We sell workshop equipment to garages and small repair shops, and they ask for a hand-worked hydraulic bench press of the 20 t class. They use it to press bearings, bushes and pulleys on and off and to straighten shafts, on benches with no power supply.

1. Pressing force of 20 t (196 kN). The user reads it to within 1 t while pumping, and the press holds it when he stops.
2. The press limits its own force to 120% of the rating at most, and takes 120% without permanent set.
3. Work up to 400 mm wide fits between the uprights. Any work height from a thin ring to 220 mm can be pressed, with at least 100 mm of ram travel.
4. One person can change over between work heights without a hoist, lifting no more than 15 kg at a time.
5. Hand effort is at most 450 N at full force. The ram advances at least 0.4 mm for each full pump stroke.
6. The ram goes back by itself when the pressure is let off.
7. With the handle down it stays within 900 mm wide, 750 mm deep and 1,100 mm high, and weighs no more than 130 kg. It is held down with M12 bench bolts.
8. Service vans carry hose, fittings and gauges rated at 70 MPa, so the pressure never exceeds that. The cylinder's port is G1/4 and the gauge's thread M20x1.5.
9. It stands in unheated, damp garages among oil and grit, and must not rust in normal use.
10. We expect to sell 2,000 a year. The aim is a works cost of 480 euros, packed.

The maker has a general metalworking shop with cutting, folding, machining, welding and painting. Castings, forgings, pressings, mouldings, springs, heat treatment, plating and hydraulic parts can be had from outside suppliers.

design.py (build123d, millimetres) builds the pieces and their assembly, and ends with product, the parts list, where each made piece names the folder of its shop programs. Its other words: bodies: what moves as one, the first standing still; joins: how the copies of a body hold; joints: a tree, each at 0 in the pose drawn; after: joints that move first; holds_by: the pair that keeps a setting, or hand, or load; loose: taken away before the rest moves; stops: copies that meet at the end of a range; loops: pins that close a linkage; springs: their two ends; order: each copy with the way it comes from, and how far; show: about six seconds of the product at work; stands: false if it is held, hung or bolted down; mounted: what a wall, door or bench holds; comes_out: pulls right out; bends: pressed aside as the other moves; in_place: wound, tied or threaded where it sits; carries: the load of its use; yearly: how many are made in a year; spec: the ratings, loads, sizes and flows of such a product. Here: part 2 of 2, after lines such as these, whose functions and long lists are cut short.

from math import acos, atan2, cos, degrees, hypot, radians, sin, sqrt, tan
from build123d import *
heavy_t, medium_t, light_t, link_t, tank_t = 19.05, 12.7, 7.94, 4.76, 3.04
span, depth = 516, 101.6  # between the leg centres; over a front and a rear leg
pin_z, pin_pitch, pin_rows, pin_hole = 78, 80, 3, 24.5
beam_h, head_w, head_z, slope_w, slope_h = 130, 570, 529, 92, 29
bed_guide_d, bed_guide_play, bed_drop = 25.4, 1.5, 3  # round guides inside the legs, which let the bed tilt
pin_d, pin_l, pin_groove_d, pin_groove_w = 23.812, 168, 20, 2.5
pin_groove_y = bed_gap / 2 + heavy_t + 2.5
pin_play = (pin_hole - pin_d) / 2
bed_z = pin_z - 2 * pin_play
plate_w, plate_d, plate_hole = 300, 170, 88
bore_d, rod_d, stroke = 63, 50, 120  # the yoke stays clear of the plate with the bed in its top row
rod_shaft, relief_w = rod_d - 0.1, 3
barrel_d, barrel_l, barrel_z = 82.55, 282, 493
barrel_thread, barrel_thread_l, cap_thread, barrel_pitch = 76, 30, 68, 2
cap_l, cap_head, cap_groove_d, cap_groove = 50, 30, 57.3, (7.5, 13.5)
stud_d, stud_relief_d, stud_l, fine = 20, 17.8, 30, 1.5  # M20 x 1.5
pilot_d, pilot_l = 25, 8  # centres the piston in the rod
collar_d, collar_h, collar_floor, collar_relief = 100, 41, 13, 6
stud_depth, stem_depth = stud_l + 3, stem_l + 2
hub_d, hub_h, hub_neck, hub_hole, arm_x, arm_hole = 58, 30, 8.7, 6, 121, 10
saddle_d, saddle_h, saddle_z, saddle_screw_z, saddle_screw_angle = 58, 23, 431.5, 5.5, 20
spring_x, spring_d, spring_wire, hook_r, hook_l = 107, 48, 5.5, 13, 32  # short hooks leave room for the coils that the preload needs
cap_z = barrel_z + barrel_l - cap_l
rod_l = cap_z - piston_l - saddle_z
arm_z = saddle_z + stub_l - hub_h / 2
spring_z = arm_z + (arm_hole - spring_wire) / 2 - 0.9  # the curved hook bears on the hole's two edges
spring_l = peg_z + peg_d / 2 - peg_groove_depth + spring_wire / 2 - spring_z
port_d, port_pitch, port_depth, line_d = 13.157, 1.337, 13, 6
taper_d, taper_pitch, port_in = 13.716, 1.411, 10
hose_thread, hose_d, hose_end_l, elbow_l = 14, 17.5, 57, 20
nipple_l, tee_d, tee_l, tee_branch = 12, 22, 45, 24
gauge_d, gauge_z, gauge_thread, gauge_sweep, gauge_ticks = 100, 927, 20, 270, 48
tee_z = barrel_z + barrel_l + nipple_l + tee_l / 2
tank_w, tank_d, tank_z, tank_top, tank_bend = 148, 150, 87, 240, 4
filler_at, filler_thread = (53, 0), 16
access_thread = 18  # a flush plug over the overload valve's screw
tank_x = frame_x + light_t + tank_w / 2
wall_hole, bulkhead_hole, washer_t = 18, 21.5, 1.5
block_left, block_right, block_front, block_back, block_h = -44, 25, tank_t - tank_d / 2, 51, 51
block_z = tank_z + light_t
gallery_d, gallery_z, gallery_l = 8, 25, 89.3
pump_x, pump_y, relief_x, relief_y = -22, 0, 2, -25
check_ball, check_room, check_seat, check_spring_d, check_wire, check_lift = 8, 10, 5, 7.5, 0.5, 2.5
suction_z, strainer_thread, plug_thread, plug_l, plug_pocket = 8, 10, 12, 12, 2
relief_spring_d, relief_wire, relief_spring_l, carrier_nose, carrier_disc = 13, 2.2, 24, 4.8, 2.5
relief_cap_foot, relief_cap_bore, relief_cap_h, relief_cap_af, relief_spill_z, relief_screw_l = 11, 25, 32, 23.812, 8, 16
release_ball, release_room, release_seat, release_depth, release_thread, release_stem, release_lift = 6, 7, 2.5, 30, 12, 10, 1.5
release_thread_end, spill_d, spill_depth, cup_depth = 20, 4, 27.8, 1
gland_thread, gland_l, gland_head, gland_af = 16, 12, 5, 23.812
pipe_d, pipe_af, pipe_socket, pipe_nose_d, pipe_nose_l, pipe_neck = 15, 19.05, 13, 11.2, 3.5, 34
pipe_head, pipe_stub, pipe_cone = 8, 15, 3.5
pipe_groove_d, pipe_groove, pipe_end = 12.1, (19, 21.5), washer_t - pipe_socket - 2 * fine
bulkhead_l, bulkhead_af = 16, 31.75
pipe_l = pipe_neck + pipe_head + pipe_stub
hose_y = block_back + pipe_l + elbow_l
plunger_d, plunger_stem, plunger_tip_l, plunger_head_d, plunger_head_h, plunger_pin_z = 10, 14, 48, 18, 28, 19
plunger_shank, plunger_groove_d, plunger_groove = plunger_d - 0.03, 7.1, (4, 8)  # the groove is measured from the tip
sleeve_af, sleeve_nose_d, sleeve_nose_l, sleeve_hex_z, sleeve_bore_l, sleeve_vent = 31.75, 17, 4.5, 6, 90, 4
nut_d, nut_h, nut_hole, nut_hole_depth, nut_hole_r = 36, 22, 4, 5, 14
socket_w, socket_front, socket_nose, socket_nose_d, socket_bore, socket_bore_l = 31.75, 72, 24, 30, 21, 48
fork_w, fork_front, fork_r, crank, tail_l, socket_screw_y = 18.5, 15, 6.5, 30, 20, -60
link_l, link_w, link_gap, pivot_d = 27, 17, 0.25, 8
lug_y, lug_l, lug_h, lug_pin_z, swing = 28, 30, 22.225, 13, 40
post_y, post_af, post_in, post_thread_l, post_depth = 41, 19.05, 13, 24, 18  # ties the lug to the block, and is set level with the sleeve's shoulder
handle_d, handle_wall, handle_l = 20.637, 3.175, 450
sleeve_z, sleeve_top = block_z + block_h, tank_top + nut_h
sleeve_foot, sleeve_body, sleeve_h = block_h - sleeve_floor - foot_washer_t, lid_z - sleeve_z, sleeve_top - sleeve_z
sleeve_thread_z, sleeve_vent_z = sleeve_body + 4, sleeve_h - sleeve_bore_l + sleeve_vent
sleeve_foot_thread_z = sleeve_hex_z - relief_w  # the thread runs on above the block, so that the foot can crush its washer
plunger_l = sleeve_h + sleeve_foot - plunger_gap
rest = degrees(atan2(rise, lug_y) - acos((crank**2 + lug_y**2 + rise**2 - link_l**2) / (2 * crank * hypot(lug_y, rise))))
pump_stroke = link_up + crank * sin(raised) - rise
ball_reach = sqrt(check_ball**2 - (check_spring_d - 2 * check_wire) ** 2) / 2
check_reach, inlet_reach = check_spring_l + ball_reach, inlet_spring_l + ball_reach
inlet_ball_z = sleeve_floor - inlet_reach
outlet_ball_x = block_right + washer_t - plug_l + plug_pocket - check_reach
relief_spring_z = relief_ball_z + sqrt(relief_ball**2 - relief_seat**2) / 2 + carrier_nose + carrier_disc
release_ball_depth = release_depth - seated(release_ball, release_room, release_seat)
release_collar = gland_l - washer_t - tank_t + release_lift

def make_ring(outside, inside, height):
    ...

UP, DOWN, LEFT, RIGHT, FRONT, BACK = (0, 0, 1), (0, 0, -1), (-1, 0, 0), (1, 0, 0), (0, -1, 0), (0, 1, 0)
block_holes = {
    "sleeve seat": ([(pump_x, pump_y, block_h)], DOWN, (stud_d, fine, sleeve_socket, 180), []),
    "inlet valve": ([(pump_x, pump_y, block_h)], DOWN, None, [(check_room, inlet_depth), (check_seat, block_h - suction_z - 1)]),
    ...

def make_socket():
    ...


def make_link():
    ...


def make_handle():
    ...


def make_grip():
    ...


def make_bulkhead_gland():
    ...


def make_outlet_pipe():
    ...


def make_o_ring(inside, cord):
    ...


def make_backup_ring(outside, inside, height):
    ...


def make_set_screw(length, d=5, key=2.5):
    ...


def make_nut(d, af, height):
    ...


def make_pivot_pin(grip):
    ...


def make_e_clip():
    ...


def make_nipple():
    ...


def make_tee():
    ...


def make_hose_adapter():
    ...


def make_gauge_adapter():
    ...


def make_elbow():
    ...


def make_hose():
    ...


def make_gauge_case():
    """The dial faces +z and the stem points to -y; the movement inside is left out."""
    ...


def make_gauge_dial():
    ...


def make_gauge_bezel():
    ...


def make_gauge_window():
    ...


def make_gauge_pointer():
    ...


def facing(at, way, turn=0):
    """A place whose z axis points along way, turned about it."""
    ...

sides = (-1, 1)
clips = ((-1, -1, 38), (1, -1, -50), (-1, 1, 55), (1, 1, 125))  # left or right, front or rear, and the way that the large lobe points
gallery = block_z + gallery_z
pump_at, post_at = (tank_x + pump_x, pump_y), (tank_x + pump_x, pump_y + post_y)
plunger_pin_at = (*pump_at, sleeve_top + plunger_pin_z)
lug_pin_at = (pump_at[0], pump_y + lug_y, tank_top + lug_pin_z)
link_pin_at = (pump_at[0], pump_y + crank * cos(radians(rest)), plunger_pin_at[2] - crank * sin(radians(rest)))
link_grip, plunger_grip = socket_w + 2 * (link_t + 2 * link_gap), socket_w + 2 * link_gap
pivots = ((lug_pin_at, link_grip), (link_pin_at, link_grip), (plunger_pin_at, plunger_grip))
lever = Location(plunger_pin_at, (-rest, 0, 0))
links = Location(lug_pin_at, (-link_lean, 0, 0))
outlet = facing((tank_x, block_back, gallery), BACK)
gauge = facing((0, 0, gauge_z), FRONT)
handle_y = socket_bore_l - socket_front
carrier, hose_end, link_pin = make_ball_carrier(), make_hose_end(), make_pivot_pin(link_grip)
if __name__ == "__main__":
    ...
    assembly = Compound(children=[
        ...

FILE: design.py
        Location((*pump_at, sleeve_top - plunger_l + plunger_groove[1] - 1.2)) * make_backup_ring(plunger_d, plunger_groove_d, 1.2),  # Plunger backup ring-1
        lever * make_socket(),  # Socket-1
        lever * facing((0, handle_y, 0), FRONT) * make_handle(),  # Handle-1
        lever * facing((0, handle_y - handle_l, 0), FRONT) * make_grip(),  # Grip-1
        lever * facing((0, socket_screw_y, -handle_d / 2 - 5), DOWN) * make_set_screw(5),  # Handle screw-1
        *[links * facing((i * (socket_w / 2 + link_gap), 0, link_l / 2), (i, 0, 0)) * make_link() for i in sides],  # Link

        *[facing((at[0] - grip / 2, *at[1:]), RIGHT) * link_pin for at, grip in pivots[:2]],  # Link pin
        facing((pump_at[0] - plunger_grip / 2, *plunger_pin_at[1:]), RIGHT) * make_pivot_pin(plunger_grip),  # Plunger pin-1
        *[facing((at[0] + grip / 2, *at[1:]), RIGHT, 90) * make_e_clip() for at, grip in pivots],  # E-clip
        facing((tank_x, tank_d / 2, gallery), BACK) * make_ring(26, 20.2, washer_t),  # Bulkhead washer-1
        facing((tank_x, tank_d / 2 + washer_t, gallery), BACK) * make_bulkhead_gland(),  # Bulkhead gland-1
        facing((tank_x, tank_d / 2 - tank_t, gallery), FRONT) * make_nut(stud_d, 30, 10),  # Lock nut-1
        outlet * Location((0, 0, pipe_end - washer_t)) * make_ring(12, gallery_d, washer_t),  # Pipe washer-1
        outlet * Location((0, 0, sum(pipe_groove) / 2)) * make_o_ring(12, 1.8),  # Pipe O-ring-1
        outlet * make_outlet_pipe(),  # Outlet pipe-1
        outlet * Location((0, 0, pipe_l + elbow_l)) * make_elbow(),  # Elbow-1
        Location((0, 0, barrel_z + barrel_l)) * make_ring(18, 13.3, washer_t),  # Nipple washer-1
        Location((0, 0, barrel_z + barrel_l), (0, 0, 30)) * make_nipple(),  # Nipple-1
        Location((0, 0, tee_z)) * make_tee(),  # Tee-1
        facing((tee_branch, 0, tee_z), RIGHT) * make_hose_adapter(),  # Hose adapter-1
        facing((tee_branch + 16, 0, tee_z), RIGHT, 30) * hose_end,  # Hose end-1
        Location((tank_x, hose_y, gallery + 16)) * hose_end,  # Hose end-2
        Location((0, 0, 0)) * make_hose(),  # Hose-1
        Location((0, 0, tee_z + tee_l / 2), (0, 0, 30)) * make_gauge_adapter(),  # Gauge adapter-1
        Location((0, 0, tee_z + tee_l / 2 + 15)) * make_ring(17, line_d, 2),  # Gauge washer-1
        gauge * make_gauge_case(),  # Gauge case-1
        gauge * Location((0, 0, 12)) * make_gauge_dial(),  # Gauge dial-1
        gauge * Location((0, 0, 15), (0, 0, 90 + gauge_sweep / 2)) * make_gauge_pointer(),  # Gauge pointer-1
        gauge * Location((0, 0, 20)) * make_gauge_window(),  # Gauge window-1
        gauge * Location((0, 0, 20)) * make_gauge_bezel(),  # Gauge bezel-1
    ])

BLUE, BLACK, YELLOW_ZINC, ZINC, BARE = "#1f7cc8 paint", "#161616 paint", "#b5a565 zinc", "zinc steel", "steel"
S235, S355, C45, ALLOY, FREE_CUTTING = "mild steel S235", "structural steel S355", "steel C45", "alloy steel 42CrMo4", "free-cutting steel 11SMnPb30"
GAUGE, HOSE = "Bourdon gauge 100 mm, 0 to 30 t (94 MPa), M20x1.5", "hydraulic hose DN6, 70 MPa, with crimped M14x1.5 ends"


def made(material, finish, *names, **more):
    return {name: {"folder": name.lower().replace(" ", "_"), "material": material, "finish": finish, **more,
                   **({"threads": threads[name]} if name in threads else {})} for name in names}


def bought(name, material, finish, *threads, **more):
    return {"bought": name, "material": material, "finish": finish, **({"threads": list(threads)} if threads else {}), **more}


def thread(male, d, pitch, start, end):
    start, end = [(0, 0, p) if isinstance(p, (int, float)) else p for p in (start, end)]
    return {"male": male, "d": d, "pitch": pitch, "from": start, "to": end}


def joined(how, copy, *others):
    return [[copy, other, how] for other in others]


def put(way, travel, *copies):
    """One step for each copy."""
    return [{"put": [copy], "from": way, "travel": travel} for copy in copies]


def group(name, first, *steps):
    return {"group": name, "steps": [{"put": [first]}, *steps]}


def each(name, count):
    return [f"{name}-{n + 1}" for n in range(count)]


def valve(name, at, axis, lift):
    return {"name": name, "type": "slide", "on": "frame", "moves": name, "at": at, "axis": axis, "range": [0, lift], "holds_by": "load"}


def pump_once(n):
    """Oil comes in past the inlet ball, and goes out past the outlet ball to the ram."""
    return [{"move": {"lever": swing, "inlet ball": check_lift, "outlet ball": 0}, "seconds": 0.4},
            {"move": {"lever": 0, "inlet ball": 0, "outlet ball": check_lift, "ram": n * stroke / 4}, "seconds": 0.5}]


rating = 196000  # newtons
gauge_stem = gauge_z - tee_z - tee_l / 2 - 17
inlet_at, outlet_at = (*pump_at, block_z + inlet_ball_z), (tank_x + outlet_ball_x, pump_y, gallery)
chamber_at = (pump_at[0] + check_room / 2 + 1, pump_y, gallery)
relief_at = (tank_x + relief_x, relief_y, block_z + relief_spring_z)
clip_off, clip_ways = 180, [(cos(radians(a)), 0, sin(radians(a))) for _, _, a in clips]
bed_lift = arm_z - hub_h / 2 - bed_z - beam_h / 2 - medium_t

threads = {
    "Barrel": [thread(True, barrel_thread, barrel_pitch, 0, barrel_thread_l), thread(False, cap_thread, barrel_pitch, barrel_l - cap_head + collar_relief, barrel_l)],
    "Cap": [thread(True, cap_thread, barrel_pitch, cap_l - cap_head, cap_l), thread(False, port_d, port_pitch, cap_l - port_depth, cap_l)],
    "Collar": [thread(False, barrel_thread, barrel_pitch, collar_floor + collar_relief, collar_h)],
    "Piston": [thread(True, stud_d, fine, -stud_l, -pilot_l - relief_w)],
    "Rod": [thread(False, stud_d, fine, rod_l - stud_depth, rod_l - pilot_l - 1)],
    "Valve block": [thread(False, *cut[:2], *[Vector(at) + Vector(along) * deep for deep in (gland_l if name == "release valve" else 0, cut[2])])
                    for name, (points, along, cut, _) in block_holes.items() if cut for at in points],
    "Sleeve": [thread(True, stud_d, fine, sleeve_nose_l - sleeve_foot, sleeve_foot_thread_z), thread(True, stud_d, fine, sleeve_thread_z, sleeve_h)],
    "Pump nut": [thread(False, stud_d, fine, 0, nut_h)],
    "Post": [thread(True, plug_thread, fine, -post_in, post_thread_l - post_in - relief_w)],
    "Outlet pipe": [thread(True, hose_thread, fine, pipe_end + pipe_nose_l, relief_w), thread(True, hose_thread, fine, pipe_l - pipe_stub + relief_w, pipe_l)],
    "Bulkhead gland": [thread(True, stud_d, fine, -bulkhead_l, -relief_w)],
    "Gland": [thread(True, gland_thread, fine, -gland_l, -relief_w)],
    "Release screw": [thread(True, release_thread, fine, release_collar, release_thread_end)],
    "Overload cap": [thread(True, stud_d, fine, -relief_cap_foot, -relief_w)],
}

product = {
    "name": "Hydraulic bench press, 20 t",
    "yearly": 2000,
    "pieces": {
        **made(S355, BLUE, "Leg", "Head beam", "Load plate", "Housing face", "Housing side", "Top plate", "Spring peg", "Bed beam", "Bed tie", "Bed guide"),
        **made(S235, BLUE, "Leg tie", "Pump pad", "Floor tie", "Foot"),
        **made(ALLOY, ZINC, "Bed pin", "Saddle"),
        **made("spring steel", ZINC, "Pin clip", flexible=True),
        **made("spring steel", ZINC, "Return spring"),
        **made("spring steel", BARE, "Check spring", "Inlet spring", "Overload spring"),
        **made(C45, ZINC, "Press plate", "Cap", "Socket"),  # here and below, the zinc stays clear of running and sealing faces
        **made(ALLOY, BLACK, "Barrel"),
        **made("ductile iron", "cast iron", "Piston", "Guide"),
        **made(ALLOY, "chrome", "Rod"),
        **made(C45, YELLOW_ZINC, "Collar"),
        **made(S355, YELLOW_ZINC, "Yoke hub", "Yoke arm"),
        **made(S235, BLACK, "Mounting plate", "Tank half", "Tank back", "Tank rim", "Tank floor"),
        **made(S355, BLACK, "Lid", "Lug"),
        **made(S355, ZINC, "Link"),
        **made("rubber NBR", "black rubber", "Grip"),
        **made("foam", "black rubber", "Lid gasket"),  # closed-cell NBR sponge
        **made(C45, BARE, "Valve block", "Ball carrier"),
        **made(ALLOY, ZINC, "Plunger"),  # plated on its head only
        **made(ALLOY, ZINC, "Sleeve", "Release screw", "Outlet pipe"),
        **made(FREE_CUTTING, ZINC, "Pump nut", "Gland", "Bulkhead gland", "Knob"),
        **made(FREE_CUTTING, "blackened steel", "Overload cap", "Post"),  # inside the tank
        **made(ALLOY, "#55575a paint", "Handle"),
        "Cap O-ring": {"bought": "ORING 57x3.5", "material": "rubber NBR"},
        "Plunger O-ring": {"bought": "ORING 7x1.8", "material": "rubber NBR"},
        "Pipe O-ring": {"bought": "ORING 12x1.8", "material": "rubber NBR"},
        "Release O-ring": {"bought": "ORING 7x1.8", "material": "rubber NBR"},
        "Cap backup ring": bought("split backup ring 57.3x63x1.5", "PTFE", "white plastic", flexible=True),
        "Piston backup ring": bought("split backup ring 53x63x1.5", "PTFE", "white plastic", flexible=True),
        "Plunger backup ring": bought("split backup ring 7.1x10x1.2", "PTFE", "white plastic", flexible=True),
        "Piston seal": bought("polyurethane U-cup seal 53x63x8, 70 MPa", "TPU", "blue rubber"),
        "Wiper": bought("polyurethane rod wiper 50x58x5", "TPU", "blue rubber"),
        "Saddle screw": {"bought": "ISO4026 M5x16", "finish": ZINC},
        "Knob screw": {"bought": "ISO4026 M5x8", "finish": ZINC},
        "Handle screw": {"bought": "ISO4026 M5x5", "finish": ZINC},
        "Mount bolt": {"bought": "ISO4017 M8x20"},
        "Mount washer": {"bought": "ISO7089 M8"},
        "Tie bolt": {"bought": "ISO4017 M8x25"},
        "Tie washer": {"bought": "ISO7089 M8"},
        "Lug screw": {"bought": "ISO4762 M8x45", "finish": ZINC},
        "Post nut": {"bought": "ISO4035 M12x1.5"},
        "Overload screw": {"bought": "ISO4026 M6x16"},
        "Overload nut": {"bought": "ISO4035 M6"},
        "Floor screw": {"bought": "ISO7380 M8x20", "finish": ZINC},
        "Lock nut": {"bought": "ISO4035 M20x1.5"},
        "E-clip": {"bought": "DIN6799 6", "finish": ZINC},
        "Check ball": {"bought": "BALL 8"},
        "Release ball": {"bought": "BALL 6"},
        "Overload ball": {"bought": "BALL 4"},
        "Floor washer": bought("copper sealing washer 8x14x1.5", "copper", "copper"),
        "Plug washer": bought("copper sealing washer 12x17x1.5", "copper", "copper"),
        "Gland washer": bought("copper sealing washer 16x24x1.5", "copper", "copper"),
        "Bulkhead washer": bought("copper sealing washer 20x26x1.5", "copper", "copper"),
        "Nipple washer": bought("copper sealing washer 13x18x1.5 for G1/4", "copper", "copper"),
        "Pipe washer": bought("copper sealing washer 8x12x1.5", "copper", "copper"),
        "Sleeve washer": bought("flat copper seal 6.2x17.5x2 for M20x1.5 (EN 837)", "copper", "copper"),
        "Gauge washer": bought("nylon gauge washer 6x17x2", "PA6", "white plastic"),
        "Link pin": bought("hardened grooved clevis pin 8x45", ALLOY, ZINC),
        "Plunger pin": bought("hardened grooved clevis pin 8x35", ALLOY, ZINC),
        "Valve plug": bought("hexagon screw plug M12x1.5", C45, ZINC, thread(True, plug_thread, fine, 0, -plug_l)),
        "Strainer": bought("suction strainer M10x1, 100 mesh", "brass C360", "brass", thread(True, strainer_thread, 1, 0, -8)),
        "Breather plug": bought("filler and breather plug M16x1.5", "PA6", "#c0202a plastic", thread(True, filler_thread, fine, 0, -9)),
        "Access plug": bought("hexagon socket plug DIN 906 M18x1.5", C45, ZINC, thread(True, access_thread, fine, 0, -8)),
        "Elbow": bought("swivel nut elbow M14x1.5, 70 MPa", C45, ZINC, thread(False, hose_thread, fine, -elbow_l - port_in, -elbow_l), thread(True, hose_thread, fine, (0, -14, 0), (0, -26, 0))),
        "Nipple": bought("hexagon nipple G1/4 to 1/4 NPTF, 70 MPa", C45, ZINC, thread(True, port_d, port_pitch, 0, -port_in), thread(True, taper_d, taper_pitch, nipple_l, nipple_l + port_in)),
        "Tee": bought("tee 1/4 NPTF, 70 MPa", C45, YELLOW_ZINC, *[thread(False, taper_d, taper_pitch, i * tee_l / 2, i * (tee_l / 2 - port_in - 1)) for i in sides],
                      thread(False, taper_d, taper_pitch, (tee_branch, 0, 0), (tee_branch - port_in - 1, 0, 0))),
        "Hose adapter": bought("adapter 1/4 NPTF to M14x1.5, 70 MPa", C45, ZINC, thread(True, taper_d, taper_pitch, 0, -port_in), thread(True, hose_thread, fine, 12, 26)),
        "Gauge adapter": bought("gauge adapter 1/4 NPTF to M20x1.5, 70 MPa", C45, ZINC, thread(True, taper_d, taper_pitch, 0, -port_in), thread(False, gauge_thread, fine, 15, 30)),
        "Hose end": bought(HOSE, C45, YELLOW_ZINC, thread(False, hose_thread, fine, 0, 10)),
        "Hose": bought(HOSE, "rubber NBR", "black rubber", flexible=True),
        "Gauge case": bought(GAUGE, "steel DC01", ZINC, thread(True, gauge_thread, fine, (0, -gauge_stem, 0), (0, 17 - gauge_stem, 0))),
        "Gauge dial": bought(GAUGE, "aluminium 5052-H32", "white paint", inside="black paint"),
        "Gauge pointer": bought(GAUGE, "aluminium 5052-H32", "black paint"),
        "Gauge window": bought(GAUGE, "acrylic", "clear"),
        "Gauge bezel": bought(GAUGE, "steel DC01", "black paint"),
    },
    "bodies": {
        "frame": [],
        "ram": ["Piston-1", "Piston seal-1", "Piston backup ring-1", "Rod-1", "Yoke hub-1", *each("Yoke arm", 2), "Saddle-1", "Saddle screw-1"],
        "plunger": ["Plunger-1", "Plunger O-ring-1", "Plunger backup ring-1"],
        "lever": ["Socket-1", "Handle-1", "Grip-1", "Handle screw-1", "Link pin-2", "E-clip-2", "Plunger pin-1", "E-clip-3"],
        "left link": ["Link-1"],
        "right link": ["Link-2"],
        "release": ["Release screw-1", "Release O-ring-1", "Knob-1", "Knob screw-1"],
        "release ball": ["Release ball-1"],
        "inlet ball": ["Check ball-1"],
        "outlet ball": ["Check ball-2"],
        "overload ball": ["Overload ball-1", "Ball carrier-1"],
        "pointer": ["Gauge pointer-1"],
        "bed": [*each("Bed beam", 2), *each("Bed tie", 4), *each("Bed guide", 2), "Press plate-1"],
        "left pin": ["Bed pin-1", "Pin clip-1"],
        "right pin": ["Bed pin-2", "Pin clip-2"],
        "left clip": ["Pin clip-3"],
        "right clip": ["Pin clip-4"],
    },
    # Thread lock on piston, collar, pump nut, mount and tie bolts and the three M5 set screws is not listed
    "joins": [  # all welds are MIG
        *joined("weld", "Load plate-1", *each("Housing side", 2), *each("Housing face", 2)),
        *joined("weld", "Top plate-1", *each("Housing side", 2), *each("Housing face", 2), *each("Spring peg", 2)),
        *joined("weld", "Housing face-1", *each("Housing side", 2)),
        *joined("weld", "Housing face-2", *each("Housing side", 2)),
        *joined("weld", "Head beam-1", "Housing face-1", "Leg-1", "Leg-3"),
        *joined("weld", "Head beam-2", "Housing face-2", "Leg-2", "Leg-4"),
        *[j for left in ("Leg tie-1", "Foot-1") for j in joined("weld", left, "Leg-1", "Leg-2")],
        *[j for right in ("Leg tie-2", "Foot-2", *each("Pump pad", 2)) for j in joined("weld", right, "Leg-3", "Leg-4")],
        *[j for tie in each("Bed tie", 4) + each("Bed guide", 2) for j in joined("weld", tie, *each("Bed beam", 2))],  # the guides on their inner sides only
        *joined("rests", "Press plate-1", *each("Bed beam", 2), "Bed tie-2", "Bed tie-3"),
        *joined("weld", "Yoke hub-1", *each("Yoke arm", 2)),
        *joined("weld", "Tank half-1", "Tank back-1", "Tank rim-1", "Tank floor-1", "Mounting plate-1"),  # the rim from below
        *joined("weld", "Tank back-1", "Tank rim-1", "Tank floor-1", "Mounting plate-1"),
        ["Lug-1", "Lid-1", "weld"],  # along its sides and back
        ["Grip-1", "Handle-1", "press"],
        ["Pin clip-1", "Bed pin-1", "snap"],
        ["Pin clip-2", "Bed pin-2", "snap"],
    ],
    "joints": [
        {"name": "ram", "type": "slide", "on": "frame", "moves": "ram", "at": (0, 0, saddle_z), "axis": DOWN, "range": [0, stroke]},
        {"name": "plunger", "type": "slide", "on": "frame", "moves": "plunger", "at": plunger_pin_at, "axis": UP, "range": [0, pump_stroke]},
        {"name": "lever", "type": "hinge", "on": "plunger", "moves": "lever", "at": plunger_pin_at, "axis": LEFT, "range": [0, swing], "holds_by": "hand"},
        *[{"name": link, "type": "hinge", "on": "frame", "moves": link, "at": lug_pin_at, "axis": RIGHT} for link in ("left link", "right link")],
        {"name": "release", "type": "screw", "on": "frame", "moves": "release", "at": (tank_x, block_front, gallery), "axis": FRONT, "pitch": fine, "range": [0, 360 * release_lift / fine]},
        {**valve("release ball", (tank_x, block_front + release_ball_depth, gallery), FRONT, release_lift), "after": {"release": 360}},
        valve("inlet ball", inlet_at, UP, check_lift),
        valve("outlet ball", outlet_at, RIGHT, check_lift),
        valve("overload ball", relief_at, UP, 1),
        {"name": "pointer", "type": "hinge", "on": "frame", "moves": "pointer", "at": (0, 0, gauge_z), "axis": BACK, "range": [0, gauge_sweep], "holds_by": "load"},
        *[{"name": f"{side} clip", "type": "slide", "on": f"{side} pin", "moves": f"{side} clip", "at": (i * span / 2, pin_groove_y, pin_z - pin_play), "axis": way, "range": [0, clip_off], "loose": True}
          for i, side, way in zip(sides, ("left", "right"), clip_ways[2:])],
        *[{"name": f"{side} pin", "type": "slide", "on": "frame", "moves": f"{side} pin", "at": (i * span / 2, 0, pin_z - pin_play), "axis": FRONT, "range": [0, pin_l], "comes_out": True}
          for i, side in zip(sides, ("left", "right"))],
        {"name": "bed", "type": "slide", "on": "frame", "moves": "bed", "at": (0, 0, bed_z), "axis": UP, "range": [-bed_drop, bed_lift], "holds_by": ["Bed pin-1", "Bed beam-1"],
         "after": {"left pin": pin_l, "right pin": pin_l}},
    ],
    "loops": [{"between": ["lever", link], "at": link_pin_at, "axis": RIGHT} for link in ("left link", "right link")],
    "bends": [["Pin clip-3", "Bed pin-1"], ["Pin clip-4", "Bed pin-2"]],
    "stops": [
        {"joint": "ram", "at": 0, "between": ["Piston-1", "Cap-1"]},
        {"joint": "ram", "at": stroke, "between": ["Piston-1", "Guide-1"]},
        {"joint": "lever", "at": 0, "between": ["Plunger-1", "Sleeve-1"]},
        {"joint": "lever", "at": swing, "between": ["Socket-1", "Lug-1"]},
        {"joint": "release", "at": 360 * release_lift / fine, "between": ["Release screw-1", "Gland-1"]},
        {"joint": "bed", "at": -bed_drop, "between": ["Bed guide-1", "Floor tie-1"]},
        {"joint": "bed", "at": bed_lift, "between": ["Press plate-1", "Yoke arm-1"]},
    ],
    "springs": [
        *[{"copy": copy, "from": ["ram", (i * spring_x, 0, spring_z)], "to": ["frame", (i * spring_x, 0, spring_z + spring_l)]} for i, copy in zip(sides, each("Return spring", 2))],
        {"copy": "Inlet spring-1", "from": ["frame", Vector(inlet_at) + (0, 0, inlet_reach)], "to": ["inlet ball", Vector(inlet_at) + (0, 0, ball_reach)]},
        {"copy": "Check spring-1", "from": ["frame", Vector(outlet_at) + (check_reach, 0, 0)], "to": ["outlet ball", Vector(outlet_at) + (ball_reach, 0, 0)]},
        {"copy": "Overload spring-1", "from": ["overload ball", relief_at], "to": ["frame", Vector(relief_at) + (0, 0, relief_spring_l)]},
    ],
    "order": [
        group("housing", "Load plate-1", *put(UP, 30, *each("Housing side", 2)), *put(FRONT, 30, "Housing face-1"), *put(BACK, 30, "Housing face-2"),
              *put(UP, 30, "Top plate-1", *each("Spring peg", 2))),
        group("left upright", "Leg-1", *put(BACK, 30, "Leg tie-1", "Leg-2"), *put(LEFT, 30, "Foot-1")),
        group("right upright", "Leg-3", *put(BACK, 30, "Leg tie-2", *each("Pump pad", 2), "Leg-4"), *put(RIGHT, 30, "Foot-2")),
        group("bed", "Bed beam-1", *put(BACK, 30, *each("Bed tie", 4), *each("Bed guide", 2), "Bed beam-2")),
        *[group(f"{side} pin", pin, *put(way, 50, clip)) for side, pin, way, clip in zip(("left", "right"), each("Bed pin", 2), clip_ways, each("Pin clip", 2))],
        group("yoke", "Yoke hub-1", *put(LEFT, 30, "Yoke arm-1"), *put(RIGHT, 30, "Yoke arm-2")),
        group("lid", "Lid-1", *put(UP, 30, "Lug-1"), *put(RIGHT, 20, "Link-2"), *put(LEFT, 50, "Link-1", "Link pin-1"), *put(BACK, 14, "E-clip-1")),
        group("cap", "Cap-1", *put(DOWN, 30, "Cap backup ring-1", "Cap O-ring-1")),
        group("ram", "Piston-1", *put(UP, 30, "Piston backup ring-1", "Piston seal-1"), *put(DOWN, 40, "Rod-1")),
        group("cylinder", "Barrel-1", *put(UP, 360, "@ram"), *put(UP, 60, "@cap"), *put(DOWN, 110, "Guide-1")),
        group("collar", "Collar-1", *put(UP, 40, "Wiper-1")),
        # All four seats are coined with their balls, and the block is flushed, before the valves go in
        group("valve block", "Valve block-1", *put(LEFT, 20, "Strainer-1"), *put(RIGHT, 50, "Check ball-2", "Check spring-1", "Plug washer-1", "Valve plug-1"),
              *put(UP, 60, "Overload ball-1", "Ball carrier-1", "Overload spring-1", "Ball carrier-2", "Overload cap-1", "Overload screw-1", "Overload nut-1"),
              *put(UP, 60, "Check ball-1", "Inlet spring-1", "Sleeve washer-1", "Sleeve-1", "Post nut-1", "Post-1")),
        group("outlet pipe", "Outlet pipe-1", *put(FRONT, 40, "Pipe O-ring-1")),
        group("release screw", "Release screw-1", *put(FRONT, 40, "Release O-ring-1")),
        group("plunger", "Plunger-1", *put(DOWN, 20, "Plunger backup ring-1", "Plunger O-ring-1")),
        group("handle", "Handle-1", *put((0, -cos(radians(rest)), sin(radians(rest))), 110, "Grip-1")),
        group("pump", "Tank half-1", *put(BACK, 30, "Tank back-1"), *put(UP, 30, "Tank rim-1"), *put(DOWN, 30, "Tank floor-1"), *put(LEFT, 30, "Mounting plate-1"),
              {"put": ["@valve block"], "path": [(0, 10.5, 0), (0, 0, 160)]}, *put(DOWN, 30, *each("Floor washer", 4), *each("Floor screw", 4)),
              *put(FRONT, 60, "Release ball-1", "@release screw", "Gland washer-1", "Gland-1", "Knob-1"), *put(DOWN, 20, "Knob screw-1"),
              {"put": ["Lock nut-1"], "path": [(0, -9, 0), (0, 0, 160)]},
              *put(BACK, 70, "Pipe washer-1", "Bulkhead washer-1", "Bulkhead gland-1", "@outlet pipe", "Elbow-1"),  # the gland is tightened once the pipe has centred it
              *put(UP, 70, "Lid gasket-1", "@lid", "Pump nut-1", "Lug screw-1", "Breather plug-1", "Access plug-1"), *put(UP, 150, "@plunger", "Socket-1"),
              *put(LEFT, 50, "Link pin-2", "Plunger pin-1"), *put(BACK, 14, "E-clip-2", "E-clip-3"),
              *put((0, -cos(radians(rest)), sin(radians(rest))), 60, "@handle"), *put((0, -sin(radians(rest)), -cos(radians(rest))), 10, "Handle screw-1")),
        {"put": ["@left upright"]}, *put(RIGHT, 30, "@right upright"),
        *put(FRONT, 30, "Head beam-1"), *put(BACK, 30, "@housing", "Head beam-2"),
        *put(DOWN, 170, "@bed"),  # bed and frame are coated apart; the bed then slides on over the legs' ends
        *put(DOWN, 50, *each("Floor tie", 2)),
        *put(BACK, 5, "Tie washer-1", "Tie washer-2"), *put(BACK, 26, "Tie bolt-1", "Tie bolt-2"), *put(FRONT, 5, "Tie washer-3", "Tie washer-4"), *put(FRONT, 26, "Tie bolt-3", "Tie bolt-4"),
        *put(UP, 300, "@cylinder"), *put(DOWN, 90, "@collar", "@yoke", "Saddle-1"),
        *put((sin(radians(saddle_screw_angle)), -cos(radians(saddle_screw_angle)), 0), 30, "Saddle screw-1"),
        *put(UP, 270, *each("Return spring", 2)),  # hooked into the yoke, then stretched over the pegs
        *put(FRONT, 180, "@left pin", "@right pin"), *put(clip_ways[2], 50, "Pin clip-3"), *put(clip_ways[3], 50, "Pin clip-4"), *put(UP, 30, "Press plate-1"),
        *put(RIGHT, 30, "@pump"), *put(RIGHT, 5, *each("Mount washer", 4)), *put(RIGHT, 20.5, *each("Mount bolt", 4)),
        *put(UP, 30, "Nipple washer-1", "Nipple-1", "Tee-1", "Gauge adapter-1", "Gauge washer-1"), *put(RIGHT, 30, "Hose adapter-1"),
        {"put": ["Gauge case-1", "Gauge dial-1", "Gauge pointer-1", "Gauge window-1", "Gauge bezel-1"], "from": UP, "travel": 30},
        *put(RIGHT, 30, "Hose end-1"), *put(UP, 30, "Hose end-2"), {"put": ["Hose-1"], "in_place": "threaded"},  # hose and ends come crimped as one
    ],
    "show": [
        *[step for n in (1, 2, 3, 4) for step in pump_once(n)],
        {"move": {"pointer": gauge_sweep * 2 / 3, "outlet ball": 0}, "seconds": 0.6},
        {"move": {"release": 360, "pointer": 0}, "seconds": 0.7},
        {"move": {"release ball": 1, "ram": 0}, "seconds": 1.2},
    ],
    "carries": [{"on": each("Bed beam", 2), "newtons": rating}, {"on": ["Load plate-1"], "newtons": rating, "way": UP}],
    "spec": {
        "size": [770, 632, 978],
        "grams": 117000,
        "mates": [["Cap-1", "G1/4"], ["Gauge adapter-1", "M20x1.5"]],
        "work": [{"drive": "lever", "by": "arm", "out": "plunger", "travel": 18, "newtons": rating * (plunger_d / bore_d) ** 2}],
        "loads": [{"in": "Barrel-1", "bar": 630}, {"in": "Sleeve-1", "bar": 630}, {"joint": "lever", "newtons": 400},
                  *[{"on": "Press plate-1", "newtons": rating / 2, "way": DOWN, "at": (0, j * (plate_hole / 2 + 10), bed_z + beam_h / 2 + medium_t)} for j in sides]],  # a hub across the opening
        "flows": [
            {"of": "oil", "bar": 630, "in": chamber_at, "out": (0, 0, cap_z + 1), "open": {"outlet ball": check_lift}, "shut": {"outlet ball": 0}, "bore": 2},
            {"of": "oil", "bar": 630, "in": (tank_x, block_back, gallery), "out": (0, 0, cap_z + 1), "bore": 4},
            {"of": "oil", "bar": 1, "in": (tank_x + block_left, pump_y, block_z + suction_z), "out": chamber_at, "open": {"inlet ball": check_lift}, "shut": {"inlet ball": 0}, "bore": 2},
            {"of": "oil", "bar": 630, "in": (tank_x, 0, gallery), "out": (tank_x + block_right - 2, block_front + spill_depth, gallery),
             "open": {"release": 360, "release ball": release_lift}, "shut": {"release": 0, "release ball": 0}, "bore": 2},
        ],
    },
    "stands": False,
    "mounted": each("Foot", 2),
}
